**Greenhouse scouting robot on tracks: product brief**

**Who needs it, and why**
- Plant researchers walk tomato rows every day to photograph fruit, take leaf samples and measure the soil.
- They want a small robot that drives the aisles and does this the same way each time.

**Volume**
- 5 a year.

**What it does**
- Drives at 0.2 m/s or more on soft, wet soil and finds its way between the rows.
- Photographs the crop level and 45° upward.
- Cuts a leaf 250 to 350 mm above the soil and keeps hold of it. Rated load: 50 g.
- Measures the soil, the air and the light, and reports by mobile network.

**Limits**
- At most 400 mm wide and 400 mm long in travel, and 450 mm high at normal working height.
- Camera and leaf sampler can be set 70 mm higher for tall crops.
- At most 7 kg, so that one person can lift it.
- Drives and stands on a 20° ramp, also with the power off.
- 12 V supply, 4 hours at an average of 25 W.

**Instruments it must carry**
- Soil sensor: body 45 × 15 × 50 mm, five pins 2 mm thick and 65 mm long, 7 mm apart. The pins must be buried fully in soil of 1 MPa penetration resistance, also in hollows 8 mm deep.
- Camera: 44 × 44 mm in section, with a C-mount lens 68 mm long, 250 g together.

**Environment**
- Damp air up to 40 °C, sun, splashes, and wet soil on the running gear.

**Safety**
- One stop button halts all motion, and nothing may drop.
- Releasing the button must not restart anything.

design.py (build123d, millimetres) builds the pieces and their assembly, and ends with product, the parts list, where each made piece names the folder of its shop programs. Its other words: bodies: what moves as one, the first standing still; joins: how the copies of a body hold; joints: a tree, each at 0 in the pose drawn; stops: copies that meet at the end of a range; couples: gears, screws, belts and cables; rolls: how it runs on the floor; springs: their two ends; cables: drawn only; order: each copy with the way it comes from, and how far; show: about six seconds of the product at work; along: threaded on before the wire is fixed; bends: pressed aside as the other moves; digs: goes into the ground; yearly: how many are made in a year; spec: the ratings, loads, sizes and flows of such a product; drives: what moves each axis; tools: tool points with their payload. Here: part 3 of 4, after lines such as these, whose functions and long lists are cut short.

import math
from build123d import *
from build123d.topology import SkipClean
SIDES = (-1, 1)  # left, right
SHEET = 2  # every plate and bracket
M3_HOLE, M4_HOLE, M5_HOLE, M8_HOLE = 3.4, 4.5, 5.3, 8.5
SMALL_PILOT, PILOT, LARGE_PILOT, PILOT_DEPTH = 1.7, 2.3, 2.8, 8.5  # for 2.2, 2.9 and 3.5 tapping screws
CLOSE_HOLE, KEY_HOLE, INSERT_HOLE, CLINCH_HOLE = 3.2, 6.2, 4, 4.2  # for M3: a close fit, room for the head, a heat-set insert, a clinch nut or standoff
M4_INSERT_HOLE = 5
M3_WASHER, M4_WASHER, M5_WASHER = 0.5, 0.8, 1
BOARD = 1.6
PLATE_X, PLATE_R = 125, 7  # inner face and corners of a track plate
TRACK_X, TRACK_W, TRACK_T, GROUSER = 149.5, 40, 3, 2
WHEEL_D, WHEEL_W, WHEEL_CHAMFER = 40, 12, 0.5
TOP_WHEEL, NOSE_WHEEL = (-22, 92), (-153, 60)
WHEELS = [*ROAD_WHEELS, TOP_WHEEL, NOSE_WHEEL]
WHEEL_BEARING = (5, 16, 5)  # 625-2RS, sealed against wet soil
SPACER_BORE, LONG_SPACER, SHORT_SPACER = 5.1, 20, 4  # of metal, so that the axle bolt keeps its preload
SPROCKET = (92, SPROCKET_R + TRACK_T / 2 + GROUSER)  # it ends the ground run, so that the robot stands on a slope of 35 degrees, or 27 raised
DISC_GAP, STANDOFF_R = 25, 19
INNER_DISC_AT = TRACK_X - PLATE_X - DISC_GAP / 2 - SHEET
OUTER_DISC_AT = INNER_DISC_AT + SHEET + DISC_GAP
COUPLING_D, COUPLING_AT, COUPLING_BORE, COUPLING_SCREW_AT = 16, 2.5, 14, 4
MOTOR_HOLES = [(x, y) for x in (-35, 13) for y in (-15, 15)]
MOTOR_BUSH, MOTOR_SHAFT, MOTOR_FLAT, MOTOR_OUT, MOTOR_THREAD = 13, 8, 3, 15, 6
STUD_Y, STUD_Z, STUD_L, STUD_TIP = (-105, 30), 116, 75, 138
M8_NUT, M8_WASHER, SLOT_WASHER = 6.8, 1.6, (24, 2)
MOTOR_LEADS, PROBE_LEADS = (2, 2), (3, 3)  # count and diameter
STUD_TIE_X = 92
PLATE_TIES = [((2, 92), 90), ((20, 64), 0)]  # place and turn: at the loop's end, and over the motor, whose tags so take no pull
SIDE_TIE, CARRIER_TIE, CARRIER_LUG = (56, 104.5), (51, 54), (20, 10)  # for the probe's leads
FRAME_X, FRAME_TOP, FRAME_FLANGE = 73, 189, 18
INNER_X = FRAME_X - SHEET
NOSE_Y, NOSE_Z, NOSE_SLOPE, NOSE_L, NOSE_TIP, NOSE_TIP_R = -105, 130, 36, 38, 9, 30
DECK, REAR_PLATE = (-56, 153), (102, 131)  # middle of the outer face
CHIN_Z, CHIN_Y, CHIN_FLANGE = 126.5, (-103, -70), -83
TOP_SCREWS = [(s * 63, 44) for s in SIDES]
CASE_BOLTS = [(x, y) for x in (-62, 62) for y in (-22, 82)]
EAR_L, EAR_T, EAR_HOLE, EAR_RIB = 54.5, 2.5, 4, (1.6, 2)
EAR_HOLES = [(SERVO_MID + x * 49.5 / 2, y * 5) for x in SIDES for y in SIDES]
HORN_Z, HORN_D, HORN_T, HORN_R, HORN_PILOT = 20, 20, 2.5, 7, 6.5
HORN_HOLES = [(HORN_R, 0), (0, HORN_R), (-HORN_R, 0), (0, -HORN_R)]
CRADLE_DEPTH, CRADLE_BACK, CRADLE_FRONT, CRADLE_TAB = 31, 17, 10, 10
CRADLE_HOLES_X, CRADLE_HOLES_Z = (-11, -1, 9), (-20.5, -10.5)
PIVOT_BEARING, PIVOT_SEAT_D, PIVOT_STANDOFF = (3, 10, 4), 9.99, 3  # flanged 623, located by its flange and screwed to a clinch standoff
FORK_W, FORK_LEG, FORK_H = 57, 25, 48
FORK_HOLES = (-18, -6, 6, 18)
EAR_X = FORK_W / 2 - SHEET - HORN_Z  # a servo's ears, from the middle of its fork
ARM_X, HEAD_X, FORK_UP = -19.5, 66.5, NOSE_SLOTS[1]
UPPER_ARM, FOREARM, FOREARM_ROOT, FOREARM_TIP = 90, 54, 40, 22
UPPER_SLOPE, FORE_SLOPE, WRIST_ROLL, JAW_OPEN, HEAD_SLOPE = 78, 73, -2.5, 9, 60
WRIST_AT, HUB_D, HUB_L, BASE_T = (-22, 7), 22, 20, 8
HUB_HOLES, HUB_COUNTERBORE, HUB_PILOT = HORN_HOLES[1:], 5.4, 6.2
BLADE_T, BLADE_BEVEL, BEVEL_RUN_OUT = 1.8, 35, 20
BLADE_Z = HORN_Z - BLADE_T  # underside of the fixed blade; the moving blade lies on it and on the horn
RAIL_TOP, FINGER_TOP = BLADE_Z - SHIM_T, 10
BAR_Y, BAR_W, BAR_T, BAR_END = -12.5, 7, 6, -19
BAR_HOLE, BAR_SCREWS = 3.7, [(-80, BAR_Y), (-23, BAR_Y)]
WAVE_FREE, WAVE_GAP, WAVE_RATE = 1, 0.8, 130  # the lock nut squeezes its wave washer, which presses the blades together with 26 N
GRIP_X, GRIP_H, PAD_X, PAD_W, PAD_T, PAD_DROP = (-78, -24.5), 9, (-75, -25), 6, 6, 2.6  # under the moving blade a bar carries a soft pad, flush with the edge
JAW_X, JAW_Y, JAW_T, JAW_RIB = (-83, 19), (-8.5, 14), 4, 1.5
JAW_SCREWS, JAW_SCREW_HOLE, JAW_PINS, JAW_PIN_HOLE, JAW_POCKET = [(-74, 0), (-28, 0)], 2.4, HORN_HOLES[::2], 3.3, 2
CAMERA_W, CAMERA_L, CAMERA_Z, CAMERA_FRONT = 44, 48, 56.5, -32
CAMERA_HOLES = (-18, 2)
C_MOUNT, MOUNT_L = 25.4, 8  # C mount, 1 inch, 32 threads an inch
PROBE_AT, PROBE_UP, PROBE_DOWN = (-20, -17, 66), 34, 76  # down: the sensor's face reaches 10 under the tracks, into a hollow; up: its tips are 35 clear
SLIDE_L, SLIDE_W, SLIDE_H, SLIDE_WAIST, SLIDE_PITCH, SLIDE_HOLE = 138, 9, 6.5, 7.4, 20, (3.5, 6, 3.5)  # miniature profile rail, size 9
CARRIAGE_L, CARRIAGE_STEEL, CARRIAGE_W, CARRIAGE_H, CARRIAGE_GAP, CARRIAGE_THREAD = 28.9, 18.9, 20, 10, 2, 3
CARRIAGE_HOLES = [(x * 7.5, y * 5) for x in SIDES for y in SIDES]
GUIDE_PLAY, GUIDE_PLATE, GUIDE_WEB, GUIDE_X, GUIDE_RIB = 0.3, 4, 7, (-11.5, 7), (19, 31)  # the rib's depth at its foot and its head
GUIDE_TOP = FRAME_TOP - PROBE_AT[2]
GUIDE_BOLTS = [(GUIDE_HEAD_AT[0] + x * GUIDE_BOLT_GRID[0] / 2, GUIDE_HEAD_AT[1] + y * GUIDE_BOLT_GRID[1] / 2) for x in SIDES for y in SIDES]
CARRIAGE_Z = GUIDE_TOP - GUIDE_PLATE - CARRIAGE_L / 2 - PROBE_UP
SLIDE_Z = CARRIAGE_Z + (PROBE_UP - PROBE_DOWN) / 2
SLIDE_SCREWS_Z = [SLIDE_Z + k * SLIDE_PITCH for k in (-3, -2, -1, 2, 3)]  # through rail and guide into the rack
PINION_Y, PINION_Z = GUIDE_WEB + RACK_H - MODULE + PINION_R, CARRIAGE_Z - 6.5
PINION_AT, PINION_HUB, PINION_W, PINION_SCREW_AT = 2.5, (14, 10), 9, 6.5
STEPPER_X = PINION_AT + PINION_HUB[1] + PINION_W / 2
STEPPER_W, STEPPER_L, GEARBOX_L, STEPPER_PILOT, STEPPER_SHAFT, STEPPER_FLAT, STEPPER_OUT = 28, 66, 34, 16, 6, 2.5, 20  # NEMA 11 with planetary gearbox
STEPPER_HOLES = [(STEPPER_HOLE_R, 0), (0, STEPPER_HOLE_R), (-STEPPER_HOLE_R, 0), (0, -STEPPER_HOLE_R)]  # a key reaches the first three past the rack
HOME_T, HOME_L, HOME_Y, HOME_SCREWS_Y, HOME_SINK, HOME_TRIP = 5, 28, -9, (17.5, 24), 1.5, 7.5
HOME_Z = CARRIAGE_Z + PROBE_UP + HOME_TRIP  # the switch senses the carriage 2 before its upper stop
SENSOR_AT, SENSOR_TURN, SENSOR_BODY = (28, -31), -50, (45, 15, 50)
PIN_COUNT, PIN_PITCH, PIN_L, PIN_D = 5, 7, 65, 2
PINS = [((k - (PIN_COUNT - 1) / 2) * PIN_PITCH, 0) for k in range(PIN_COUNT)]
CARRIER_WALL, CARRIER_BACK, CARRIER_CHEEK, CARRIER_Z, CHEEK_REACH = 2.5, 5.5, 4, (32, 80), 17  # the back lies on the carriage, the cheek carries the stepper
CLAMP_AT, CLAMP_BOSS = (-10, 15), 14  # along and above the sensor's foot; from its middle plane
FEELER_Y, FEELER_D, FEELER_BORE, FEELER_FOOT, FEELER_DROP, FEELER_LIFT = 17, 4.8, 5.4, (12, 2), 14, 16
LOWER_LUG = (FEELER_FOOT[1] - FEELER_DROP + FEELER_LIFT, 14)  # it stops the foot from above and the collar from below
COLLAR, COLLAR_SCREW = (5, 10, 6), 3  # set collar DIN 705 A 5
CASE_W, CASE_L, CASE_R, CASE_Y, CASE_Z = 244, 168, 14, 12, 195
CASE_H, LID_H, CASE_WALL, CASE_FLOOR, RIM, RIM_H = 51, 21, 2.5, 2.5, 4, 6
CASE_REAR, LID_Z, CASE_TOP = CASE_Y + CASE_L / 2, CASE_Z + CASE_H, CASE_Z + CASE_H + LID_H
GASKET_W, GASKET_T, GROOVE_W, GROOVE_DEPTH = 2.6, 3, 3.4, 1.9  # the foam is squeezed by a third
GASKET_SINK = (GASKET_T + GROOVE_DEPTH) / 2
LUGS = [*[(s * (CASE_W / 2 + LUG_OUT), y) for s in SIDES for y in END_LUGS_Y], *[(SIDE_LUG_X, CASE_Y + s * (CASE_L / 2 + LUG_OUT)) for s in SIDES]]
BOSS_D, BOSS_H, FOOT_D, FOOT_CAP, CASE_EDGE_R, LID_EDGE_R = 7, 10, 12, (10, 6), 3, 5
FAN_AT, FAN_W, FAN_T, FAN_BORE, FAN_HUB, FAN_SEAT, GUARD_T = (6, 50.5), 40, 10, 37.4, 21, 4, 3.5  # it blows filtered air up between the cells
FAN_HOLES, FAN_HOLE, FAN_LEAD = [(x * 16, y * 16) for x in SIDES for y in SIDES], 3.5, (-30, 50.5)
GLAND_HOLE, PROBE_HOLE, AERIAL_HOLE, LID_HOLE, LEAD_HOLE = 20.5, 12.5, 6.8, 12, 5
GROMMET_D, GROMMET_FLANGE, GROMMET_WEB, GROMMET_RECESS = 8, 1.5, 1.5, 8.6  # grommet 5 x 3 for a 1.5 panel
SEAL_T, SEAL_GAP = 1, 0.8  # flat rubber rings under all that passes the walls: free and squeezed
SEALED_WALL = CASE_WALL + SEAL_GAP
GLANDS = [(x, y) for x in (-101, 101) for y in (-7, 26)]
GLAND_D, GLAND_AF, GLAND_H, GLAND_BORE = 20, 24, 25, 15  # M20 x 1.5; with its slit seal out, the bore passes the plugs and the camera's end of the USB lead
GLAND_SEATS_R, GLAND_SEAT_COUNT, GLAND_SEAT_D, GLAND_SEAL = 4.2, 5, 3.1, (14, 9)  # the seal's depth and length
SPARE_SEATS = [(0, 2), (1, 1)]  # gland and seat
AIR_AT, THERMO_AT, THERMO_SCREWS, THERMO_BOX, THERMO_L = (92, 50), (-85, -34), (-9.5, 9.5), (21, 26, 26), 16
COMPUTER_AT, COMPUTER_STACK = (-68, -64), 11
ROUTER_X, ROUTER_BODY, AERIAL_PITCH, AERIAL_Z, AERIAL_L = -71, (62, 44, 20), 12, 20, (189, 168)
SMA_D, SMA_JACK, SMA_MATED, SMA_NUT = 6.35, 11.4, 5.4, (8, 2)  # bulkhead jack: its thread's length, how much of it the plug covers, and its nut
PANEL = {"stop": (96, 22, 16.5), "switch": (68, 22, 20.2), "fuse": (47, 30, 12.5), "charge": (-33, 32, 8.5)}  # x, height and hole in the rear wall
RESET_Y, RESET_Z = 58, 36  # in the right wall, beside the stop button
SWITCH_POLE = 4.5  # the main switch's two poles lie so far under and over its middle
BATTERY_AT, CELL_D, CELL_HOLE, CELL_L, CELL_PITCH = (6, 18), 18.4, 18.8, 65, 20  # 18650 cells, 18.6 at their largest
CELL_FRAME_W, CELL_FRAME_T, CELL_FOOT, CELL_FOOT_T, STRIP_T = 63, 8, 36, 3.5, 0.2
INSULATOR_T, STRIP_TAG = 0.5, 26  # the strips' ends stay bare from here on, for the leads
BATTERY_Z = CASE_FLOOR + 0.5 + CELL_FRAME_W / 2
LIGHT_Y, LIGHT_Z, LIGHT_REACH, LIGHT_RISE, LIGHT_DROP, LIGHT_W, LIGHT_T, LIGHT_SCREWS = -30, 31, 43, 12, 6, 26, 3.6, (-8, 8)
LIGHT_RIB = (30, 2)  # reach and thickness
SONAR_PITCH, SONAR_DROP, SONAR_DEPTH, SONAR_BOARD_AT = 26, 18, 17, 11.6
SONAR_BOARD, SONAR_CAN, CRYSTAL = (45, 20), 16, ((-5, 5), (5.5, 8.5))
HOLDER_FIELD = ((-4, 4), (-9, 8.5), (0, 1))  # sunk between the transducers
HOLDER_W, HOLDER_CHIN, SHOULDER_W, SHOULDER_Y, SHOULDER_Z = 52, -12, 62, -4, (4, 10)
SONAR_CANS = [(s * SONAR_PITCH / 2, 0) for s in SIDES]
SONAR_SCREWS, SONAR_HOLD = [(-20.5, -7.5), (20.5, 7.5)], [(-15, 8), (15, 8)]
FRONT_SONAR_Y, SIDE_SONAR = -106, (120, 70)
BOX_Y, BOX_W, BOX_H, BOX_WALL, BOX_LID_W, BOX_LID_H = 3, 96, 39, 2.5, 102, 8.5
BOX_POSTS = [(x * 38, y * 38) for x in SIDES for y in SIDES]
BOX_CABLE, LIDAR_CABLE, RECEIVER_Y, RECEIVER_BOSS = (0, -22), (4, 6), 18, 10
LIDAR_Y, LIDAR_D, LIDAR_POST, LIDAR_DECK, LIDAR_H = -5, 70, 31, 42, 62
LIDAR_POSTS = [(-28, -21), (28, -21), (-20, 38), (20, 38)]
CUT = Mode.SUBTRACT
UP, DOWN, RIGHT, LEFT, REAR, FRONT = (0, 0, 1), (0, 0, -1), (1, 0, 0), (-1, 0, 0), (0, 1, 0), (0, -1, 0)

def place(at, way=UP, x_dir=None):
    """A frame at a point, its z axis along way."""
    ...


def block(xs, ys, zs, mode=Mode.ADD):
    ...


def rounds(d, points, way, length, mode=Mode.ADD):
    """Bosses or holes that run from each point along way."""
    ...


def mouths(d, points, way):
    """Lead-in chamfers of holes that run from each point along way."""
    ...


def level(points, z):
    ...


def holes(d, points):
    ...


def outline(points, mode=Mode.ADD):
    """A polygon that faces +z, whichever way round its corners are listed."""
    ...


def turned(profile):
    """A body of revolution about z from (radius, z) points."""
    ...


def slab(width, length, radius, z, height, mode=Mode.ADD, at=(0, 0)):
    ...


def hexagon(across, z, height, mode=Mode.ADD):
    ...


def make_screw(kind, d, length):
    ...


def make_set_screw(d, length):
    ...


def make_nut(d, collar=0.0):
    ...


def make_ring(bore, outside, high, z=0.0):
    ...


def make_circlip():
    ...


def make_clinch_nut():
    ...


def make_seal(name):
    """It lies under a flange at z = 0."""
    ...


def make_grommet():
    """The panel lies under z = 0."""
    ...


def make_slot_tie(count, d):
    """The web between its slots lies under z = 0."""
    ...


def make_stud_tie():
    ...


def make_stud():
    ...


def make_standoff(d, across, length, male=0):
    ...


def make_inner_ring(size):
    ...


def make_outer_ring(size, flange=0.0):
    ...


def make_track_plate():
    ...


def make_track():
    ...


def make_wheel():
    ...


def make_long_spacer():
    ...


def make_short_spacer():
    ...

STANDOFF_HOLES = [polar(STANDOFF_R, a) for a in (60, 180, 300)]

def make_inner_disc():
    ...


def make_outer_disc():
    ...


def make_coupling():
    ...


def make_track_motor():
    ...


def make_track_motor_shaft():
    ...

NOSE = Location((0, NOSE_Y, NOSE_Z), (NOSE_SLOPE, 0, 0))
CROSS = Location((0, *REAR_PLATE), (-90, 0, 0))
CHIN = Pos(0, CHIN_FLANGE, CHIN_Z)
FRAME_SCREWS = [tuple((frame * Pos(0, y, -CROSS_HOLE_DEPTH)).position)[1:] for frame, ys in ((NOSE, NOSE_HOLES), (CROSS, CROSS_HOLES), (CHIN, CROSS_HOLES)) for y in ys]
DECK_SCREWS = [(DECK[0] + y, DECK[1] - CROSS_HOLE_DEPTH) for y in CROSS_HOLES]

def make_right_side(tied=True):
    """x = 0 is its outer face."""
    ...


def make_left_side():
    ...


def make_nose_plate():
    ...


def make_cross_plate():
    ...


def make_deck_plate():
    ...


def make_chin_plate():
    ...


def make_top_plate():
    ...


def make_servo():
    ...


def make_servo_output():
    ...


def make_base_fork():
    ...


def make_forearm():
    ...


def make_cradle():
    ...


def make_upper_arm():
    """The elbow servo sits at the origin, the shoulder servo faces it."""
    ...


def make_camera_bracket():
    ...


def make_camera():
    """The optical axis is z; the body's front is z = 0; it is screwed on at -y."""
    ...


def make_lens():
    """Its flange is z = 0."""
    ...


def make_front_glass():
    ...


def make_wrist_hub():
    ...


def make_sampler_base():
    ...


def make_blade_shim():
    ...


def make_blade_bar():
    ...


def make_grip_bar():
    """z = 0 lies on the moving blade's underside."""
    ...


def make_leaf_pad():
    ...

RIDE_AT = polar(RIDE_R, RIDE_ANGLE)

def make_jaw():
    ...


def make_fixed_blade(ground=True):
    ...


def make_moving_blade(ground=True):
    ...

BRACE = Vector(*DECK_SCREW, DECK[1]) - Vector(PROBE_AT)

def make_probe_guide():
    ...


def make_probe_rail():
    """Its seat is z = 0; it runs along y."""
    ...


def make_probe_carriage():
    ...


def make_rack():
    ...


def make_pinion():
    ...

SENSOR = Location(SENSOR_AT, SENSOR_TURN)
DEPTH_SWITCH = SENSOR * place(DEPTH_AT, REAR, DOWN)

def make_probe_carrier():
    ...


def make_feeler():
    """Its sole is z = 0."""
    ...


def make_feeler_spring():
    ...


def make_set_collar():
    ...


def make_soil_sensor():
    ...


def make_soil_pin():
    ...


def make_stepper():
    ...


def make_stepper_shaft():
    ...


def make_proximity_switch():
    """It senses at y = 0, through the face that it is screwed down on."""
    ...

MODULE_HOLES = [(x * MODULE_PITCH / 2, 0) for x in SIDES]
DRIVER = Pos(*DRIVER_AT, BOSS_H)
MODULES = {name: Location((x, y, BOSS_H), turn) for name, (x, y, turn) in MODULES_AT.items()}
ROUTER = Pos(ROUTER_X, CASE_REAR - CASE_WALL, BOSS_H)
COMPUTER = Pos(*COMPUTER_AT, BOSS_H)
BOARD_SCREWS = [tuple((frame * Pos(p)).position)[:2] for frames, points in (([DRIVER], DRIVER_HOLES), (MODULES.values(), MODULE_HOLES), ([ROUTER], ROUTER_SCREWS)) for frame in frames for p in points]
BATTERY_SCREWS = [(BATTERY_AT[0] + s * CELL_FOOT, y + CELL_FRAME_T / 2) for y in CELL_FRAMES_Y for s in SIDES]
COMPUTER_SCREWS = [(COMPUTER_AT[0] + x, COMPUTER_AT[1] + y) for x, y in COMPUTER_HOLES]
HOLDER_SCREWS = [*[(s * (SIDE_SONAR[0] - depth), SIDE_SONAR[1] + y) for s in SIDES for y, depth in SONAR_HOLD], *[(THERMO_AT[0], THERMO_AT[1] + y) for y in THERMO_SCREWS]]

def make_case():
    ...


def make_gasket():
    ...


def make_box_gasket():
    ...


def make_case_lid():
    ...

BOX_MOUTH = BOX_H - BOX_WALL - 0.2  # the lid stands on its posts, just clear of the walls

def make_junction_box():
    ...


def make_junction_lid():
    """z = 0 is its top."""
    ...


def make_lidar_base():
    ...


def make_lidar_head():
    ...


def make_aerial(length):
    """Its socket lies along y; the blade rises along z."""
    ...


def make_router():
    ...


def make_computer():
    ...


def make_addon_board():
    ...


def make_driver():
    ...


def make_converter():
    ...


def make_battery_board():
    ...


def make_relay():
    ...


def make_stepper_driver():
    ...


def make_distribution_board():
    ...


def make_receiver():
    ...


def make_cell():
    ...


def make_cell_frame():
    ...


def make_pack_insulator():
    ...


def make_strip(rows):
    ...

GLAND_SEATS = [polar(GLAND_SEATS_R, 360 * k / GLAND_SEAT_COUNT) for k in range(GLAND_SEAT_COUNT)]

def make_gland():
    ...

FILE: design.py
def make_gland_plug():
    with BuildPart() as pin:
        rounds(GLAND_SEAT_D, [(0, 0, 0)], DOWN, GLAND_SEAL[1])
        rounds(4, [(0, 0, 0)], UP, 1)
    return pin.part


def make_panel_nut(d, across, high):
    with BuildPart() as nut:
        hexagon(across, 0, high)
        Hole(d / 2)
    return nut.part


def make_stop_button():
    with BuildPart() as button:
        turned([(0, -30), (7.5, -30), (7.5, -10), (8, -10), (8, 0), (10, 0), (10, 5), (6, 5), (6, 13), (15, 13), (15, 22), (13, 25.5), (7, 27), (0, 27)])
        for s in SIDES:
            block((s * 3 - 0.3, s * 3 + 0.3), (-1.4, 1.4), (-36, -30))
    return button.part


def make_reset_button():
    with BuildPart() as button:
        turned([(0, -18), (5.2, -18), (5.2, -12), (6, -12), (6, 0), (7, 0), (7, 1), (6.5, 1.5), (4.5, 1.5), (4.5, 1.8), (0, 1.8)])
        for s in SIDES:
            block((s * 2.5 - 0.2, s * 2.5 + 0.2), (-1, 1), (-23, -18))
    return button.part


def make_fan():
    """The air leaves through z = 0; the lead leaves toward -y."""
    with BuildPart() as frame:
        slab(FAN_W, FAN_W, 3.5, 0, FAN_T)
        rounds(FAN_BORE, [(0, 0, 0)], UP, FAN_T, CUT)
        rounds(FAN_HOLE, level(FAN_HOLES, 0), UP, FAN_T, CUT)
        with BuildSketch():  # the motor's base and its struts
            Circle(FAN_HUB / 2)
            with PolarLocations(FAN_W / 4, 3, start_angle=-90):
                Rectangle(FAN_W / 2 - 1, 3)
        extrude(amount=2)
        rounds(3, [(0, 0, 2)], UP, 5)
    return frame.part


def make_fan_rotor():
    with BuildPart() as rotor:
        with Locations((0, 0, 6)):
            with PolarLocations(FAN_BORE / 2 - 5.5, 7):
                Box(9, 9, 0.8, rotation=(35, 0, 0))
        rounds(FAN_HUB, [(0, 0, 2.4)], UP, FAN_T - 2.9)
        rounds(3.05, [(0, 0, 2.4)], UP, 4.6, CUT)
    return rotor.part


def make_fan_guard():
    with BuildPart() as guard:
        with BuildSketch():
            RectangleRounded(FAN_W, FAN_W, 3.5)
            for r in (FAN_BORE / 2, FAN_BORE / 2 - 5.5, FAN_BORE / 2 - 11):
                Circle(r, mode=CUT)
                Circle(r - 4.3)
            with PolarLocations(0, 2, angular_range=180):
                Rectangle(FAN_W, 1.5)
            holes(FAN_HOLE, FAN_HOLES)
        extrude(amount=GUARD_T)
    return guard.part


def make_main_switch():
    with BuildPart() as switch:
        turned([(0, -14), (9.5, -14), (9.9, -8), (10.4, -SEALED_WALL), (9.95, -SEALED_WALL), (9.95, 0), (11.5, 0), (11, 2), (8.3, 2), (8, 4), (0, 4)])
        for s in SIDES:
            for y in (-SWITCH_POLE, SWITCH_POLE):
                block((s * 3.5 - 0.4, s * 3.5 + 0.4), (y - 2, y + 2), (-22, -14))
    return switch.part


def make_fuse_holder():
    with BuildPart() as holder:
        turned([(0, -30), (1.5, -30), (1.5, -24), (5.5, -24), (5.5, -10), (6, -10), (6, 0), (7.5, 0), (7.5, 3), (6, 3), (6, 11), (0, 11)])
    return holder.part


def make_charge_socket():
    with BuildPart() as socket:
        turned([(0, -13), (3.25, -13), (3.25, -8), (4, -8), (4, 0), (5.5, 0), (5.5, 2), (2.8, 2), (2.8, -7), (1, -7), (1, 1), (0, 1)])
    return socket.part


def make_air_probe():
    with BuildPart() as probe:
        turned([(0, -10), (6, -10), (6, 0), (8, 0), (8, 4), (6.5, 4), (6.5, 26), (5, 28), (0, 28)])
        with Locations((0, 0, 17)):
            with PolarLocations(6.5, 6):
                Box(3, 2.4, 14, mode=CUT)  # vents
    return probe.part


def make_light_sensor():
    with BuildPart() as sensor:
        rounds(32, [(0, 0, 0)], UP, 28)
        fillet(sensor.edges().sort_by(Axis.Z)[-1], 15.5)
        rounds(12, [(0, 0, 0)], DOWN, 8)
    return sensor.part


def make_light_arm():
    """x = 0 lies on the case's wall."""
    with BuildPart() as arm:
        with BuildSketch(Plane.XY.offset(LIGHT_RISE - LIGHT_T)):
            Rectangle(LIGHT_REACH, LIGHT_W, align=(Align.MIN, Align.CENTER))
            with Locations((LIGHT_REACH, 0)):
                Circle(LIGHT_W / 2)
                Circle(PROBE_HOLE / 2, mode=CUT)
        extrude(amount=LIGHT_T)
        block((0, LIGHT_T), (-LIGHT_W / 2, LIGHT_W / 2), (-LIGHT_DROP, LIGHT_RISE))
        with BuildSketch(*[Plane.XZ.offset(s * (LIGHT_W - LIGHT_RIB[1]) / 2) for s in SIDES]):
            outline([(LIGHT_T, -LIGHT_DROP), (LIGHT_RIB[0], LIGHT_RISE - LIGHT_T), (LIGHT_T, LIGHT_RISE - LIGHT_T)])
        extrude(amount=LIGHT_RIB[1] / 2, both=True)
        rounds(M3_HOLE, [(0, y, 0) for y in LIGHT_SCREWS], RIGHT, LIGHT_T, CUT)
        rounds(GROMMET_RECESS, [(0, 0, 0)], RIGHT, LIGHT_T, CUT)
    return arm.part


def make_thermometer_holder():
    width, length, high = THERMO_BOX
    with BuildPart() as holder:
        slab(width, length, 1.5, -high, high)
        rounds(PROBE_HOLE, [(0, 0, -high)], UP, THERMO_L, CUT)
        mouths(PROBE_HOLE, [(0, 0, -high)], UP)
        rounds(LEAD_HOLE, [(0, 0, 0)], DOWN, high, CUT)
        with Locations((0, 0, 0)):  # room for the grommet
            CounterSinkHole(LEAD_HOLE / 2, GROMMET_RECESS / 2 + 0.5, 3, counter_sink_angle=82)
        rounds(PILOT, [(0, y, 0) for y in THERMO_SCREWS], DOWN, 8, CUT)
    return holder.part


def make_thermometer():
    with BuildPart() as sensor:
        turned([(0, 1), (3, 1), (4, 0), (6, 0), (6, THERMO_L), (0, THERMO_L)])
    return sensor.part

def make_sonar_holder():
    """z = 0 is its face; y points up."""
    x, wide, (length, width) = HOLDER_W / 2, SHOULDER_W / 2, SONAR_BOARD
    with BuildPart() as holder:
        with BuildSketch() as face:
            outline([(-x, HOLDER_CHIN), (x, HOLDER_CHIN), (x, SONAR_DROP), (-x, SONAR_DROP)])
            fillet(face.vertices().group_by(Axis.Y)[0], 3)
        extrude(amount=SONAR_DEPTH)
        with BuildSketch(Plane.XZ.offset(-SHOULDER_Y)):
            outline([(-x, SHOULDER_Z[0]), (x, SHOULDER_Z[0]), (wide, SHOULDER_Z[1]), (wide, SONAR_DEPTH), (-wide, SONAR_DEPTH), (-wide, SHOULDER_Z[1])])
        extrude(amount=SHOULDER_Y - SONAR_DROP)
        rounds(SONAR_CAN + 0.4, level(SONAR_CANS, 0), UP, SONAR_DEPTH, CUT)
        block(*CRYSTAL, (0, SONAR_DEPTH), CUT)
        block(*HOLDER_FIELD, CUT)
        slab(length + 1, width + 0.6, 0.5, SONAR_BOARD_AT, SONAR_DEPTH, CUT)
        mouths(SONAR_CAN + 0.4, level(SONAR_CANS, SONAR_BOARD_AT), DOWN)
        rounds(SMALL_PILOT, level(SONAR_SCREWS, SONAR_BOARD_AT), DOWN, 6, CUT)
        rounds(PILOT, [(x, SONAR_DROP, z) for x, z in SONAR_HOLD], FRONT, 8.2, CUT)
    return holder.part


def make_sonar():
    with BuildPart() as sonar:
        slab(*SONAR_BOARD, 1, SONAR_BOARD_AT, BOARD)
        rounds(SONAR_CAN, level(SONAR_CANS, SONAR_BOARD_AT), DOWN, 12)
        rounds(12.5, level(SONAR_CANS, SONAR_BOARD_AT - 12), UP, 3, CUT)
        block((-4.5, 4.5), (5.8, 8.2), (SONAR_BOARD_AT - 3.5, SONAR_BOARD_AT))
        block((-6, 6), (-9, -4), (SONAR_BOARD_AT + BOARD, SONAR_DEPTH))  # socket
        rounds(2.3, level(SONAR_SCREWS, SONAR_BOARD_AT), UP, BOARD, CUT)
    return sonar.part


def make_sonar_gauze():
    with BuildPart() as gauze:
        rounds(12.5, [(0, 0, SONAR_BOARD_AT - 9)], DOWN, 1.5)
    return gauze.part


# Where everything lies

def spread(frames, points, z=0.0, way=UP):
    return [frame * place((x, y, z), way, RIGHT) for frame in frames for x, y in points]


def lifted(frames, z, way=UP):
    return spread(frames, [(0, 0)], z, way)


def outward(points, x, turn=1):
    """Frames on both sides at the (y, z) points, x from the middle, pointing out (or in)."""
    return [place((s * x, y, z), (s * turn, 0, 0), REAR) for s in SIDES for y, z in points]


AXLES = outward(WHEELS, PLATE_X + SHEET)
SPROCKETS = outward([SPROCKET], PLATE_X)
TOP_AXLES = outward([TOP_WHEEL], PLATE_X + SHEET)
STUDS = [(y, STUD_Z) for y in STUD_Y]

ACROSS = place((EAR_X, 0, 0), RIGHT, FRONT)  # a servo in a fork
FORKS = [NOSE * Pos(x, FORK_UP) for x in (ARM_X, HEAD_X)]
SHOULDER, HEAD = (fork * Pos(0, 0, FORK_H) for fork in FORKS)
UPPER = SHOULDER * Rot(UPPER_SLOPE - NOSE_SLOPE, 0, 0)
FORE = UPPER * Pos(0, UPPER_ARM) * Rot(FORE_SLOPE - UPPER_SLOPE, 0, 0)
WRIST = FORE * Pos(0, 0, FOREARM) * Rot(0, 0, WRIST_ROLL)
SAMPLER = WRIST * Pos(-WRIST_AT[0], -WRIST_AT[1], HORN_Z + HUB_L + BASE_T)
JAW = SAMPLER * Rot(0, 0, -JAW_OPEN) * Pos(0, 0, HORN_Z + BLADE_T)
TILT = HEAD * Rot(HEAD_SLOPE - NOSE_SLOPE, 0, 0)
PAN = TILT * place((EAR_X + CRADLE_HOLES_Z[0] + CRADLE_HOLES_X[2], -CRADLE_HOLES_X[1] - CRADLE_HOLES_Z[0], 2 * CRADLE_BACK), REAR, LEFT)
CAMERA = PAN * place((CAMERA_FRONT, 0, CAMERA_Z), LEFT, UP)
SERVOS = [UPPER * ACROSS, UPPER * Pos(0, UPPER_ARM) * ACROSS * Rot(0, 0, 180), FORE * Pos(0, 0, FOREARM) * Rot(0, 0, 90), SAMPLER * Rot(0, 0, 180), TILT * ACROSS, PAN]
HORNS = [SHOULDER * ACROSS, FORE * ACROSS, WRIST, JAW * Pos(0, 0, -HORN_Z - BLADE_T), HEAD * ACROSS, PAN]  # shoulder, elbow, wrist, cutter, tilt, pan
SERVOS_ON_SHEET, HORNS_ON_SHEET = [SERVOS[k] for k in (0, 1, 2, 4, 5)], [HORNS[k] for k in (0, 1, 4, 5)]
PIVOTS = lifted([HORNS[k] for k in (0, 1, 4)], SHEET - CRADLE_DEPTH, DOWN)
UNDER_HEEL = JAW * place((*RIDE_AT, -2 * BLADE_T), DOWN)
FORK_SCREWS = [fork * Pos(x, 0) for fork, xs in zip(FORKS, (FORK_HOLES[::3], FORK_HOLES[:2])) for x in xs]
CRADLE_SCREWS = [(x, z) for x in CRADLE_HOLES_X[1:] for z in CRADLE_HOLES_Z]

PROBE = Pos(*PROBE_AT)
SLIDE, CARRIAGE = (PROBE * place((0, 0, z), FRONT, RIGHT) for z in (SLIDE_Z, CARRIAGE_Z))
SWITCHES = [PROBE * place((GUIDE_X[0], HOME_Y, HOME_Z), LEFT, UP), PROBE * DEPTH_SWITCH]
FEELER = PROBE * SENSOR * Pos(0, FEELER_Y)
STEPPER = PROBE * place((STEPPER_X, PINION_Y, PINION_Z), LEFT, UP)
PINION = STEPPER * Location((0, 0, PINION_AT), -90)
CLAMP = PROBE * SENSOR * place((CLAMP_AT[0], 0, CLAMP_AT[1]), FRONT)
STUD_TIES = [place((s * STUD_TIE_X, STUD_Y[1], STUD_Z), FRONT, UP) for s in SIDES]
MOTOR_TIES = [place((s * PLATE_X, *at), (-s, 0, 0), REAR) * Rot(0, 0, turn) for s in SIDES for at, turn in PLATE_TIES]
PROBE_TIES = [PROBE * place((STEPPER_X, *CARRIER_TIE), RIGHT, REAR), place((INNER_X, *SIDE_TIE), LEFT, REAR)]

CASE = Pos(0, 0, CASE_Z)
BOX = Pos(0, BOX_Y, CASE_TOP)
LIDAR = BOX * Pos(0, LIDAR_Y, BOX_H)
SONARS = [place((0, FRONT_SONAR_Y, CHIN_Z - SHEET - SONAR_DROP), REAR, LEFT), *[place((s * SIDE_SONAR[0], SIDE_SONAR[1], CASE_Z - SONAR_DROP), (-s, 0, 0), (0, -s, 0)) for s in SIDES]]
ON_PANEL = {name: CASE * place((x, CASE_REAR + SEAL_GAP, z), REAR, RIGHT) for name, (x, z, _) in PANEL.items()}
IN_FLOOR, AIR_PROBE = spread([CASE], GLANDS, -SEAL_GAP, DOWN), CASE * place((*AIR_AT, -SEAL_GAP), DOWN)
JACKS = [CASE * Pos(ROUTER_X + k * AERIAL_PITCH, CASE_REAR + SEAL_GAP, AERIAL_Z) for k in (-1, 0, 1)]
AERIALS = [jack * Pos(0, SMA_JACK - SMA_MATED - SEALED_WALL) for jack in JACKS]
RESET, FAN = CASE * place((CASE_W / 2 + SEAL_GAP, RESET_Y, RESET_Z), RIGHT, REAR), CASE * place((*FAN_AT, -FAN_SEAT), DOWN, REAR)
LIGHT = CASE * Pos(CASE_W / 2, LIGHT_Y, LIGHT_Z)
BATTERY = CASE * place((BATTERY_AT[0], BATTERY_AT[1] + CELL_L, BATTERY_Z), FRONT, RIGHT)  # z runs forward along the cells
GROMMETS = [CASE * Pos(*THERMO_AT, CASE_FLOOR), LIGHT * place((-CASE_WALL, 0, 0), LEFT), BOX * Pos(*LIDAR_CABLE, BOX_H), CASE * Pos(*FAN_LEAD, CASE_FLOOR)]
CELLS = [BATTERY * place((x * CELL_PITCH, y * CELL_PITCH, 0 if y else CELL_L), UP if y else DOWN) for y in (-1, 0, 1) for x in (-1, 0, 1)]


def copies(piece, places):
    return [at * piece for at in places]


if __name__ == "__main__":
    frame_screw, small_nut, tapping_screw = make_screw("pan", 3, 8), make_nut(3, 1.6), make_screw("tapping", 2.9, 9.5)
    horn_screw, motor_screw, clinch_nut, converter = make_screw("button", 3, 5), make_screw("button", 4, 8), make_clinch_nut(), make_converter()
    long_tapping_screw, long_screw, cap_screw = make_screw("tapping", 2.9, 13), make_screw("pan", 3, 10), make_screw("cap", 3, 8)
    insert, sensor_nut, small_washer, big_washer = make_ring(3, 4, 4, -4), make_panel_nut(12, 15, 3), make_ring(3.2, 7, M3_WASHER), make_ring(4.3, 9, M4_WASHER)
    assembly = Compound(children=[
        Pos(-FRAME_X, 0, 0) * make_left_side(),  # Left side-1
        Pos(FRAME_X, 0, 0) * make_right_side(),  # Right side-1
        NOSE * make_nose_plate(),  # Nose plate-1
        CROSS * make_cross_plate(),  # Cross plate-1
        Pos(0, *DECK) * make_deck_plate(),  # Deck plate-1
        CHIN * make_chin_plate(),  # Chin plate-1
        Pos(0, 0, FRAME_TOP) * make_top_plate(),  # Top plate-1
        *copies(frame_screw, outward(FRAME_SCREWS, FRAME_X) + outward(DECK_SCREWS, FRAME_X)[:2]),  # Frame screw
        *copies(clinch_nut, outward(FRAME_SCREWS, INNER_X - SHEET, -1) + outward(DECK_SCREWS, INNER_X - SHEET, -1)[:2]),  # Frame nut
        *copies(frame_screw, spread([Pos()], TOP_SCREWS, FRAME_TOP + SHEET)),  # Top screw
        *copies(clinch_nut, spread([Pos()], TOP_SCREWS, FRAME_TOP - SHEET, DOWN)),  # Top nut
        *copies(make_stud(), outward(STUDS, STUD_TIP)),  # Stud
        *copies(make_nut(8), [p for x in (INNER_X - M8_NUT, FRAME_X, PLATE_X - SLOT_WASHER[1] - M8_NUT, PLATE_X + SHEET + M8_WASHER) for p in outward(STUDS, x)]),  # Stud nut
        *copies(make_ring(8.4, *SLOT_WASHER), outward(STUDS, PLATE_X - SLOT_WASHER[1])),  # Slot washer
        *copies(make_ring(8.4, 16, M8_WASHER), outward(STUDS, PLATE_X + SHEET)),  # Stud washer
        *copies(make_stud_tie(), STUD_TIES),  # Stud tie
        *copies(make_slot_tie(*MOTOR_LEADS), MOTOR_TIES),  # Motor tie
        *copies(make_slot_tie(*PROBE_LEADS), PROBE_TIES),  # Probe tie
        *copies(make_track_plate(), [place((x, 0, 0), RIGHT, REAR) for x in (-PLATE_X - SHEET, PLATE_X)]),  # Track plate
        *copies(make_track(), [place((s * TRACK_X, 0, 0), RIGHT, REAR) for s in SIDES]),  # Track
        *copies(make_wheel(), lifted(AXLES, TRACK_X - PLATE_X - SHEET - WHEEL_W / 2)),  # Wheel
        *copies(make_outer_ring(WHEEL_BEARING), lifted(AXLES, LONG_SPACER)),  # Wheel bearing outer
        *copies(make_inner_ring(WHEEL_BEARING), lifted(AXLES, LONG_SPACER)),  # Wheel bearing inner
        *copies(make_circlip(), lifted(AXLES, LONG_SPACER + WHEEL_BEARING[2])),  # Circlip
        *copies(make_long_spacer(), AXLES),  # Long spacer
        *copies(make_short_spacer(), lifted(AXLES, LONG_SPACER + WHEEL_BEARING[2])),  # Short spacer
        *copies(make_screw("button", 5, 40), lifted(AXLES, LONG_SPACER + WHEEL_BEARING[2] + SHORT_SPACER)),  # Axle bolt
        *copies(make_ring(5.3, 10, M5_WASHER), lifted(TOP_AXLES, -SHEET, DOWN)),  # Tension washer
        *copies(make_nut(5, 1.5), [p * place((0, 0, -SHEET - M5_WASHER * (at == TOP_WHEEL)), DOWN, RIGHT) for p, at in zip(AXLES, 2 * WHEELS)]),  # Axle nut
        *copies(make_track_motor(), SPROCKETS),  # Track motor
        *copies(make_track_motor_shaft(), SPROCKETS),  # Track motor shaft
        *copies(big_washer, spread(SPROCKETS, MOTOR_HOLES, SHEET)),  # Motor washer
        *copies(motor_screw, spread(SPROCKETS, MOTOR_HOLES, SHEET + M4_WASHER)),  # Motor screw
        *copies(make_coupling(), lifted(SPROCKETS, COUPLING_AT)),  # Coupling
        *copies(make_set_screw(4, 5), [p * place((MOTOR_FLAT + 5, 0, COUPLING_AT + COUPLING_SCREW_AT), RIGHT) for p in SPROCKETS]),  # Coupling screw
        *copies(make_inner_disc(), lifted(SPROCKETS, INNER_DISC_AT)),  # Inner disc
        *copies(make_outer_disc(), lifted(SPROCKETS, OUTER_DISC_AT)),  # Outer disc
        *copies(make_standoff(3, 5.5, DISC_GAP), spread(SPROCKETS, STANDOFF_HOLES, INNER_DISC_AT + SHEET)),  # Sprocket standoff
        *copies(frame_screw, spread(SPROCKETS, STANDOFF_HOLES, INNER_DISC_AT, DOWN) + spread(SPROCKETS, STANDOFF_HOLES, OUTER_DISC_AT + SHEET)),  # Sprocket screw
        *copies(make_ring(4.3, 12, 1), lifted(SPROCKETS, OUTER_DISC_AT + SHEET)),  # End washer
        *copies(motor_screw, lifted(SPROCKETS, OUTER_DISC_AT + SHEET + 1)),  # End screw
        *copies(make_base_fork(), FORKS),  # Base fork
        *copies(frame_screw, lifted(FORK_SCREWS, -SHEET, DOWN)),  # Fork screw
        *copies(clinch_nut, lifted(FORK_SCREWS, SHEET)),  # Fork nut
        *copies(make_servo(), SERVOS),  # Servo
        *copies(make_servo_output(), HORNS),  # Servo output
        *copies(long_screw, spread(SERVOS_ON_SHEET, EAR_HOLES, EAR_T)),  # Ear screw
        *copies(small_nut, [p * Rot(0, 0, 30) for p in spread(SERVOS_ON_SHEET, EAR_HOLES, -SHEET, DOWN)]),  # Ear nut
        *copies(horn_screw, spread(HORNS_ON_SHEET, HORN_HOLES, HORN_Z + SHEET)),  # Horn screw
        *copies(horn_screw, lifted([HORNS[k] for k in (0, 1, 2, 4, 5)], HORN_Z)),  # Centre screw
        *copies(make_ring(3, CLINCH_HOLE, PIVOT_STANDOFF), PIVOTS),  # Pivot standoff
        *copies(make_outer_ring(PIVOT_BEARING, 0.75), lifted(PIVOTS, PIVOT_STANDOFF)),  # Pivot bearing outer
        *copies(make_inner_ring(PIVOT_BEARING), lifted(PIVOTS, PIVOT_STANDOFF)),  # Pivot bearing inner
        *copies(cap_screw, lifted(PIVOTS, PIVOT_STANDOFF + PIVOT_BEARING[2])),  # Pivot screw
        SERVOS[1] * make_upper_arm(),  # Upper arm-1
        SERVOS[2] * make_forearm(),  # Forearm-1
        WRIST * Pos(0, 0, HORN_Z) * make_wrist_hub(),  # Wrist hub-1
        SAMPLER * make_sampler_base(),  # Sampler base-1
        *copies(make_screw("cap", 3, 25), spread([WRIST], HUB_HOLES, HORN_Z + HUB_L + BASE_T - HUB_COUNTERBORE)),  # Hub screw
        *copies(make_screw("tapping", 3.5, 9.5), spread([SERVOS[3]], EAR_HOLES, EAR_T)),  # Cutter servo screw
        SAMPLER * Pos(0, 0, RAIL_TOP) * make_blade_shim(),  # Blade shim-1
        SAMPLER * Pos(0, 0, BLADE_Z) * make_fixed_blade(),  # Fixed blade-1
        SAMPLER * Pos(0, 0, HORN_Z) * make_blade_bar(),  # Blade bar-1
        *copies(make_screw("tapping", 3.5, 16), spread([SAMPLER], BAR_SCREWS, HORN_Z + BAR_T)),  # Bar screw
        JAW * make_jaw(),  # Jaw-1
        JAW * Pos(0, 0, -BLADE_T) * make_moving_blade(),  # Moving blade-1
        JAW * Pos(0, 0, JAW_T) * make_screw("pan", 3, 12),  # Jaw screw-1
        JAW * Pos(0, 0, -BLADE_T) * make_grip_bar(),  # Grip bar-1
        JAW * Pos(0, 0, -BLADE_T - PAD_DROP - PAD_T) * make_leaf_pad(),  # Leaf pad-1
        *copies(make_screw("tapping", 2.2, 13), spread([JAW], JAW_SCREWS, JAW_T + JAW_RIB)),  # Grip screw
        *copies(make_set_screw(3, 5), spread([JAW], JAW_PINS, HORN_T - BLADE_T)),  # Jaw pin
        JAW * Pos(RIDE_AT) * make_screw("button", 3, 10),  # Ride screw-1
        UNDER_HEEL * small_washer,  # Ride washer-1
        UNDER_HEEL * Pos(0, 0, M3_WASHER) * make_ring(3.2, 7, WAVE_GAP),  # Wave washer-1
        UNDER_HEEL * Pos(0, 0, M3_WASHER + WAVE_GAP) * small_nut,  # Ride nut-1
        *copies(make_cradle(), SERVOS[4:]),  # Cradle
        *copies(frame_screw, [PAN * place((x, SHEET - CRADLE_BACK, z), REAR) for x, z in CRADLE_SCREWS]),  # Cradle screw
        *copies(small_nut, [PAN * place((x, -SHEET - CRADLE_BACK, z), FRONT) for x, z in CRADLE_SCREWS]),  # Cradle nut
        PAN * Pos(0, 0, HORN_Z) * make_camera_bracket(),  # Camera bracket-1
        CAMERA * make_camera(),  # Camera-1
        CAMERA * Pos(0, 0, MOUNT_L) * make_lens(),  # Lens-1
        CAMERA * Pos(0, 0, MOUNT_L) * make_front_glass(),  # Front glass-1
        *copies(frame_screw, [PAN * place((x, -CAMERA_W / 2 - SHEET, CAMERA_Z), FRONT) for x in CAMERA_HOLES]),  # Camera screw
        PROBE * make_probe_guide(),  # Probe guide-1
        *copies(cap_screw, spread([PROBE], GUIDE_BOLTS, GUIDE_TOP - GUIDE_PLATE, DOWN)),  # Guide screw
        *copies(clinch_nut, spread([PROBE], GUIDE_BOLTS, GUIDE_TOP + SHEET)),  # Guide nut
        PROBE * place(BRACE - Vector(0, 0, SHEET), DOWN) * tapping_screw,  # Brace screw-1
        SLIDE * make_probe_rail(),  # Probe rail-1
        CARRIAGE * make_probe_carriage(),  # Probe carriage-1
        *copies(make_screw("cap", 3, 16), [PROBE * place((0, SLIDE_HOLE[2] - SLIDE_H, z), FRONT) for z in SLIDE_SCREWS_Z]),  # Rail screw
        STEPPER * make_stepper(),  # Stepper-1
        STEPPER * make_stepper_shaft(),  # Stepper shaft-1
        *copies(cap_screw, spread([STEPPER], STEPPER_HOLES[:3], CARRIER_CHEEK)),  # Stepper screw
        PINION * make_pinion(),  # Pinion-1
        PINION * place((-STEPPER_FLAT - 5, 0, PINION_SCREW_AT), LEFT) * make_set_screw(3, 5),  # Pinion screw-1
        PROBE * Pos(0, GUIDE_WEB, PINION_Z) * make_rack(),  # Rack-1
        PROBE * make_probe_carrier(),  # Probe carrier-1
        *copies(cap_screw, spread([CARRIAGE], CARRIAGE_HOLES, CARRIAGE_H + CARRIER_BACK)),  # Carrier screw
        PROBE * SENSOR * make_soil_sensor(),  # Soil sensor-1
        *copies(make_soil_pin(), spread([PROBE * SENSOR], PINS)),  # Soil pin
        CLAMP * Pos(0, 0, CLAMP_BOSS) * insert,  # Clamp insert-1
        CLAMP * Pos(0, 0, SENSOR_BODY[1] / 2 + 8) * make_set_screw(3, 8),  # Clamp screw-1
        FEELER * Pos(0, 0, -FEELER_DROP) * make_feeler(),  # Feeler-1
        FEELER * Pos(0, 0, LOWER_LUG[1]) * make_set_collar(),  # Feeler collar-1
        FEELER * place((FEELER_D / 2 + 3, 0, LOWER_LUG[1] + COLLAR[2] / 2), RIGHT) * make_set_screw(COLLAR_SCREW, 3),  # Collar screw-1
        FEELER * Pos(0, 0, LOWER_LUG[1] + COLLAR[2]) * make_feeler_spring(),  # Feeler spring-1
        SWITCHES[0] * make_proximity_switch(),  # Home switch-1
        SWITCHES[1] * make_proximity_switch(),  # Depth switch-1
        *copies(tapping_screw, spread(SWITCHES, [(0, y) for y in HOME_SCREWS_Y], HOME_T - HOME_SINK)),  # Home screw
        CASE * make_case(),  # Case-1
        *copies(make_ring(4, M4_INSERT_HOLE, 6, -6), spread([Pos()], CASE_BOLTS, FRAME_TOP + SHEET, DOWN)),  # Foot insert
        *copies(make_screw("button", 4, 10), spread([Pos()], CASE_BOLTS, FRAME_TOP - SHEET, DOWN)),  # Case bolt
        FAN * make_fan(),  # Fan-1
        FAN * make_fan_rotor(),  # Fan rotor-1
        FAN * Pos(0, 0, FAN_T) * make_fan_guard(),  # Fan guard-1
        *copies(make_screw("tapping", 2.9, 19), spread([FAN], FAN_HOLES, FAN_T + GUARD_T)),  # Fan screw
        Pos(0, 0, LID_Z - GASKET_SINK) * make_gasket(),  # Gasket-1
        Pos(0, 0, LID_Z) * make_case_lid(),  # Case lid-1
        *copies(insert, spread([CASE], LUGS, CASE_H)),  # Lid insert
        *copies(long_screw, spread([CASE], LUGS, CASE_H + RIM_H)),  # Lid screw
        *copies(make_seal("Gland"), IN_FLOOR),  # Gland seal
        ON_PANEL["stop"] * make_seal("Stop"),  # Stop seal-1
        *copies(make_seal("Probe"), [AIR_PROBE, ON_PANEL["fuse"], RESET]),  # Probe seal
        ON_PANEL["switch"] * make_seal("Switch"),  # Switch seal-1
        ON_PANEL["charge"] * make_seal("Socket"),  # Socket seal-1
        *copies(make_gland(), IN_FLOOR),  # Gland
        *copies(make_panel_nut(GLAND_D, GLAND_AF, 5), spread([CASE], GLANDS, CASE_FLOOR)),  # Gland nut
        *copies(make_gland_plug(), [CASE * Pos(GLANDS[k]) * place((*GLAND_SEATS[seat], -SEAL_GAP - sum(GLAND_SEAL)), DOWN) for k, seat in SPARE_SEATS]),  # Gland plug
        *copies(make_grommet(), GROMMETS),  # Grommet
        *copies(make_sonar_holder(), SONARS),  # Sonar holder
        *copies(make_sonar(), SONARS),  # Sonar
        *copies(make_sonar_gauze(), spread(SONARS, SONAR_CANS)),  # Sonar gauze
        *copies(make_screw("tapping", 2.2, 6.5), spread(SONARS, SONAR_SCREWS, SONAR_BOARD_AT + BOARD)),  # Sonar screw
        *copies(tapping_screw, [Pos(x, FRONT_SONAR_Y + y, CHIN_Z) for x, y in SONAR_HOLD] + spread([CASE], HOLDER_SCREWS, CASE_FLOOR + M3_WASHER)),  # Holder screw
        *copies(small_washer, spread([CASE], HOLDER_SCREWS, CASE_FLOOR) + spread([LIDAR], LIDAR_POSTS, -BOX_WALL, DOWN)),  # Screw seal
        CASE * Pos(THERMO_AT) * make_thermometer_holder(),  # Thermometer holder-1
        CASE * Pos(*THERMO_AT, -THERMO_BOX[2]) * make_thermometer(),  # Thermometer-1
        AIR_PROBE * make_air_probe(),  # Air probe-1
        LIGHT * make_light_arm(),  # Light arm-1
        LIGHT * Pos(LIGHT_REACH, 0, LIGHT_RISE) * make_light_sensor(),  # Light sensor-1
        *copies(tapping_screw, [LIGHT * place((LIGHT_T, y, 0), RIGHT) for y in LIGHT_SCREWS]),  # Light screw
        *copies(sensor_nut, [CASE * Pos(*AIR_AT, CASE_FLOOR), LIGHT * place((LIGHT_REACH, 0, LIGHT_RISE - LIGHT_T), DOWN), *lifted([ON_PANEL["fuse"], RESET], -SEALED_WALL, DOWN)]),  # Panel nut
        ON_PANEL["stop"] * make_stop_button(),  # Stop button-1
        ON_PANEL["stop"] * place((0, 0, -SEALED_WALL), DOWN) * make_panel_nut(16, 19, 4),  # Stop nut-1
        RESET * make_reset_button(),  # Reset button-1
        ON_PANEL["switch"] * make_main_switch(),  # Main switch-1
        ON_PANEL["fuse"] * make_fuse_holder(),  # Fuse holder-1
        ON_PANEL["charge"] * make_charge_socket(),  # Charge socket-1
        ON_PANEL["charge"] * place((0, 0, -SEALED_WALL), DOWN, REAR) * make_panel_nut(8, 10, 2),  # Socket nut-1
        CASE * ROUTER * make_router(),  # Router-1
        *copies(make_seal("Aerial"), spread(JACKS, [(0, 0)], 0, REAR)),  # Aerial seal
        *copies(make_panel_nut(SMA_D, *SMA_NUT), spread(JACKS, [(0, 0)], 0, REAR)),  # Aerial nut
        *copies(make_aerial(AERIAL_L[0]), AERIALS[::2]),  # Mobile aerial
        AERIALS[1] * make_aerial(AERIAL_L[1]),  # Wireless aerial-1
        *copies(make_ring(2.5, 3.5, 4, -4), spread([CASE], COMPUTER_SCREWS, BOSS_H)),  # Computer insert
        CASE * COMPUTER * make_computer(),  # Computer-1

        *copies(make_standoff(2.5, 5, COMPUTER_STACK, 6), spread([CASE], COMPUTER_SCREWS, BOSS_H + BOARD)),  # Board standoff
        CASE * COMPUTER * Pos(0, 0, BOARD + COMPUTER_STACK) * make_addon_board(),  # Add-on board-1
        *copies(make_screw("pan", 2.5, 6), spread([CASE], COMPUTER_SCREWS, BOSS_H + 2 * BOARD + COMPUTER_STACK)),  # Add-on screw
        CASE * DRIVER * make_driver(),  # Motor driver-1
        CASE * MODULES["stepper"] * make_stepper_driver(),  # Stepper driver-1
        CASE * MODULES["bus"] * make_distribution_board(),  # Distribution board-1
        CASE * MODULES["logic"] * converter,  # Logic converter-1
        CASE * MODULES["servo"] * converter,  # Servo converter-1
        CASE * MODULES["bms"] * make_battery_board(),  # Battery board-1
        CASE * MODULES["relay"] * make_relay(),  # Relay-1
        *copies(tapping_screw, spread([CASE], BOARD_SCREWS, BOSS_H + BOARD)),  # Board screw
        *copies(make_cell(), CELLS),  # Cell
        *copies(make_cell_frame(), [BATTERY, BATTERY * Pos(0, 0, CELL_L - CELL_FRAME_T)]),  # Cell frame
        *copies(make_strip(1), [BATTERY * Pos(0, -CELL_PITCH, -STRIP_T), BATTERY * Pos(0, CELL_PITCH, CELL_L)]),  # End strip
        *copies(make_strip(2), [BATTERY * Pos(0, CELL_PITCH / 2, -STRIP_T), BATTERY * Pos(0, -CELL_PITCH / 2, CELL_L)]),  # Link strip
        *copies(make_pack_insulator(), lifted([BATTERY], -STRIP_T - INSULATOR_T) + lifted([BATTERY], CELL_L + STRIP_T)),  # Pack insulator
        *copies(tapping_screw, spread([CASE], BATTERY_SCREWS, BOSS_H + CELL_FOOT_T)),  # Battery screw
        BOX * make_junction_box(),  # Junction box-1
        *copies(make_box_gasket(), lifted([BOX], GASKET_SINK - GASKET_T) + lifted([BOX], BOX_MOUTH - GASKET_SINK)),  # Box gasket
        BOX * Pos(0, 0, BOX_H) * make_junction_lid(),  # Junction lid-1
        *copies(long_tapping_screw, spread([BOX], BOX_POSTS, -CASE_WALL, DOWN)),  # Box screw
        BOX * Pos(0, RECEIVER_Y, RECEIVER_BOSS) * make_receiver(),  # Satellite receiver-1
        *copies(tapping_screw, spread([BOX * Pos(0, RECEIVER_Y)], MODULE_HOLES, RECEIVER_BOSS + BOARD)),  # Receiver screw
        LIDAR * make_lidar_base(),  # Lidar base-1
        LIDAR * make_lidar_head(),  # Lidar head-1
        *copies(frame_screw, spread([LIDAR], LIDAR_POSTS, -BOX_WALL - M3_WASHER, DOWN)),  # Lidar screw
    ])


def each(piece, first, last=None):
    """The names of copies first to last, or of the first so many."""
    return [f"{piece}-{k}" for k in (range(first, last + 1) if last else range(1, first + 1))]


def some(piece, *numbers):
    return [f"{piece}-{k}" for k in numbers]


def one(*pieces):
    return [f"{piece}-1" for piece in pieces]


def point(frame, at=(0, 0, 0)):
    return [round(v, 3) for v in (frame * Pos(at)).position]


def heading(frame, way=UP):
    return [round(v, 6) for v in (frame * Pos(way)).position - frame.position]


def made(folder, material, finish):
    return {"folder": folder, "material": material, "finish": finish}


def unit(name, material, finish, grams, *threads, **more):
    return {"bought": name, "material": material, "finish": finish, "grams": grams, **({"threads": [t for group in threads for t in group]} if threads else {}), **more}


def thread(d, pitch, starts, way, length, male=False):
    return [{"male": male, "d": d, "pitch": pitch, "from": list(p), "to": list(Vector(p) + Vector(way) * length)} for p in starts]


def tapped(d, pitch, length):
    return thread(d, pitch, [(0, 0, 0)], UP, length)


def put(names, way, travel=40):
    return {"put": names, "from": list(way), "travel": travel}


def lead_in(names, *moves):
    return {"put": names, "path": [[v * length for v in way] for way, length in moves]}


def group(name, first, *steps):
    return {"group": name, "steps": [{"put": first}, *steps]}


def back(way):
    return [-v for v in way]


ALUMINIUM, ORANGE, BLACK, PALE = "aluminium 5052-H32", "#f5620f plastic", "#1b1c22 paint", "#dcebf2 paint"
SERVO = "standard servo 40 x 20 x 40, digital, metal gears, 180 deg, 4.8 to 6.8 V, 2 N m at 6 V, with position feedback wire and 20 mm disc horn"
TRACK_MOTOR = "right-angle DC gear motor with self-locking worm, 12 V, 1.2 A, 80 rpm at 0.65 N m, 8 mm D shaft"
STEPPER_NAME = "geared stepper motor NEMA 11 with socket, planetary 13.7 to 1, 28 x 66, 6 mm D shaft, 0.67 A, 0.65 N m"
SLIDE_NAME = f"profile rail and carriage miniature 9, standard, {SLIDE_L} long, 1.86 kN"
PROXIMITY, FAN_NAME = "flat inductive proximity switch 28 x 10 x 5, NPN, 5 V, 3 mm range", "axial fan with brushless motor, 40 x 40 x 10, 5 V 0.18 A, 11 m3/h"
LIDAR_NAME = "2D lidar with its own spin motor, 70 mm head, 12 m, 5 V 0.4 A"
LENS, SONAR = "C-mount zoom lens, 43 x 68 mm", "ultrasonic range module 45 x 20 mm, 5 V 15 mA"
SOIL_SENSOR, TIE = f"five-pin soil sensor, pins {PIN_D} x {PIN_L}, RS-485, 5 V 0.1 A", "outdoor cable tie of black nylon, 2.5 wide, 80 N, its tail cut off"
GLAND, PIVOT = "cable gland M20 x 1.5 with slit seal for five cables of 2 to 3 mm, nylon, IP65", "flanged ball bearing F623ZZ, 3 x 10 x 4"
SEALED_BEARING = "sealed ball bearing 625-2RS, 5 x 16 x 5"
STOP_BUTTON, CHARGE_SOCKET = "emergency stop button 16 mm, 30 mm head, twist release, 1 NC, 3 A, IP65", "DC panel socket 5.5 x 2.1, 3 A, sealed"
# Machine screws and set screws that have no lock nut are set in medium threadlocker, all but the lid's and the sensor's clamp screw.
STANDARD = {"ISO7045 M3x8": ["Frame screw", "Top screw", "Sprocket screw", "Fork screw", "Cradle screw", "Camera screw", "Lidar screw"], "ISO7045 M3x10": ["Ear screw", "Lid screw"], "ISO7045 M3x12": ["Jaw screw"],
            "ISO7045 M2.5x6": ["Add-on screw"], "ISO7380 M3x5": ["Horn screw", "Centre screw"], "ISO7380 M3x10": ["Ride screw"], "ISO7380 M4x8": ["Motor screw", "End screw"], "ISO7380 M4x10": ["Case bolt"],
            "ISO7380 M5x40": ["Axle bolt"], "ISO4762 M3x8": ["Pivot screw", "Guide screw", "Stepper screw", "Carrier screw"], "ISO4762 M3x16": ["Rail screw"], "ISO4762 M3x25": ["Hub screw"],
            "ISO4026 M3x3": ["Collar screw"], "ISO4026 M3x5": ["Jaw pin", "Pinion screw"], "ISO4026 M3x8": ["Clamp screw"], "ISO4026 M4x5": ["Coupling screw"],
            "TAPPING 2.2x6.5": ["Sonar screw"], "TAPPING 2.2x13": ["Grip screw"], "TAPPING 2.9x9.5": ["Holder screw", "Light screw", "Board screw", "Battery screw", "Receiver screw", "Home screw", "Brace screw"],
            "TAPPING 2.9x13": ["Box screw"], "TAPPING 2.9x19": ["Fan screw"], "TAPPING 3.5x9.5": ["Cutter servo screw"], "TAPPING 3.5x16": ["Bar screw"],
            "ISO10511 M3": ["Ear nut", "Cradle nut", "Ride nut"], "ISO7040 M5": ["Axle nut"], "ISO4032 M8": ["Stud nut"],
            "CLINCH M3": ["Frame nut", "Top nut", "Fork nut", "Guide nut"], f"STANDOFF M3x{PIVOT_STANDOFF}": ["Pivot standoff"], "NYLON M3": ["Screw seal", "Ride washer"],
            "ISO7089 M4": ["Motor washer"], "ISO7089 M5": ["Tension washer"], "ISO7089 M8": ["Stud washer"], f"ROD M8x{STUD_L}": ["Stud"],
            "INSERT M3x4": ["Lid insert", "Clamp insert"], "INSERT M2.5x4": ["Computer insert"], "INSERT M4x6": ["Foot insert"]}

pieces = {
    **{name: made(name.lower().replace(" ", "_"), material, finish) for material, finish, names in [
        (ALUMINIUM, "aluminium", ["Left side", "Right side", "Nose plate", "Cross plate", "Deck plate", "Chin plate", "Top plate", "Inner disc", "Outer disc"]),
        (ALUMINIUM, BLACK, ["Base fork", "Upper arm", "Forearm", "Cradle", "Camera bracket"]),
        (ALUMINIUM, "polished aluminium", ["Track plate"]),
        ("stainless steel 420", "dark steel", ["Fixed blade", "Moving blade"]),
        ("stainless steel 304", "stainless steel", ["Blade shim", "Feeler spring"]),
        ("aluminium 6061-T6", "aluminium", ["Coupling", "Long spacer", "Short spacer"]),
        ("brass C360", "brass", ["Pinion"]),
        ("acetal (POM)", "black plastic", ["Wheel"]),
        ("acetal (POM)", "white plastic", ["Rack"]),
        ("PET", "white plastic", ["Pack insulator"]),
        ("PETG", ORANGE, ["Sampler base", "Blade bar", "Jaw", "Grip bar", "Sonar holder", "Thermometer holder", "Light arm"]),
        ("PETG", "black plastic", ["Wrist hub"]),
        ("PA12", "black plastic", ["Probe guide", "Probe carrier", "Feeler", "Cell frame"]),
        ("PA12", PALE, ["Case", "Case lid"]),
        ("PA12", "#c9dad6 paint", ["Junction box", "Junction lid"]),
        ("foam", "black foam", ["Gasket", "Box gasket", "Leaf pad"])] for name in names},
    "Add-on board": made("addon_board", "FR4", "green"),
    **{name: {"bought": size, **({"finish": "zinc steel"} if size.startswith("ISO") else {})} for size, names in STANDARD.items() for name in names},
    "Track": unit("track chain 40 mm wide, 74 plastic links of 9.3 mm on steel pins", "PA6", "#5b5c5e plastic", 141),
    "Track motor": unit(TRACK_MOTOR, "zinc alloy", "zinc steel", 390, thread(4, 0.7, level(MOTOR_HOLES, 0), DOWN, MOTOR_THREAD)),
    "Track motor shaft": unit(TRACK_MOTOR, "steel", "steel", 18),
    "Sprocket standoff": unit("brass pillar M3 x 25, tapped through, 5.5 hexagon", "brass", "brass", 4.3, tapped(3, 0.5, DISC_GAP)),
    "End washer": unit("large washer M4, 4.3 x 12 x 1", "steel", "zinc steel", 0.8),
    "Slot washer": unit("large or penny washer ISO7093 M8, 24 x 2, zinc steel", "steel", "zinc steel", 6.2),
    **{name: unit(TIE, "pa66", "black plastic", 0.3) for name in ("Stud tie", "Motor tie", "Probe tie")},
    "Wave washer": unit(f"light wave spring washer 3.2 x 7 x 0.25, free height {WAVE_FREE}, {WAVE_RATE} N/mm", "stainless spring steel 301", "stainless steel", 0.06),
    "Servo": unit(SERVO, "pa6, glass-filled", "#23262e plastic", 58),
    "Servo output": unit(SERVO, "aluminium", "black anodised aluminium", 4, thread(3, 0.5, level(HORN_HOLES, HORN_Z), DOWN, HORN_T), thread(3, 0.5, [(0, 0, HORN_Z)], DOWN, 7.5)),
    "Circlip": unit("bore circlip DIN 472 16 x 1, groove 16.8 x 1.1", "spring steel", "blackened spring steel", 0.6),
    "Wheel bearing outer": unit(SEALED_BEARING, "bearing steel", "steel", 3.7),
    "Wheel bearing inner": unit(SEALED_BEARING, "bearing steel", "steel", 1.3),
    "Pivot bearing outer": unit(PIVOT, "bearing steel", "steel", 1.4),
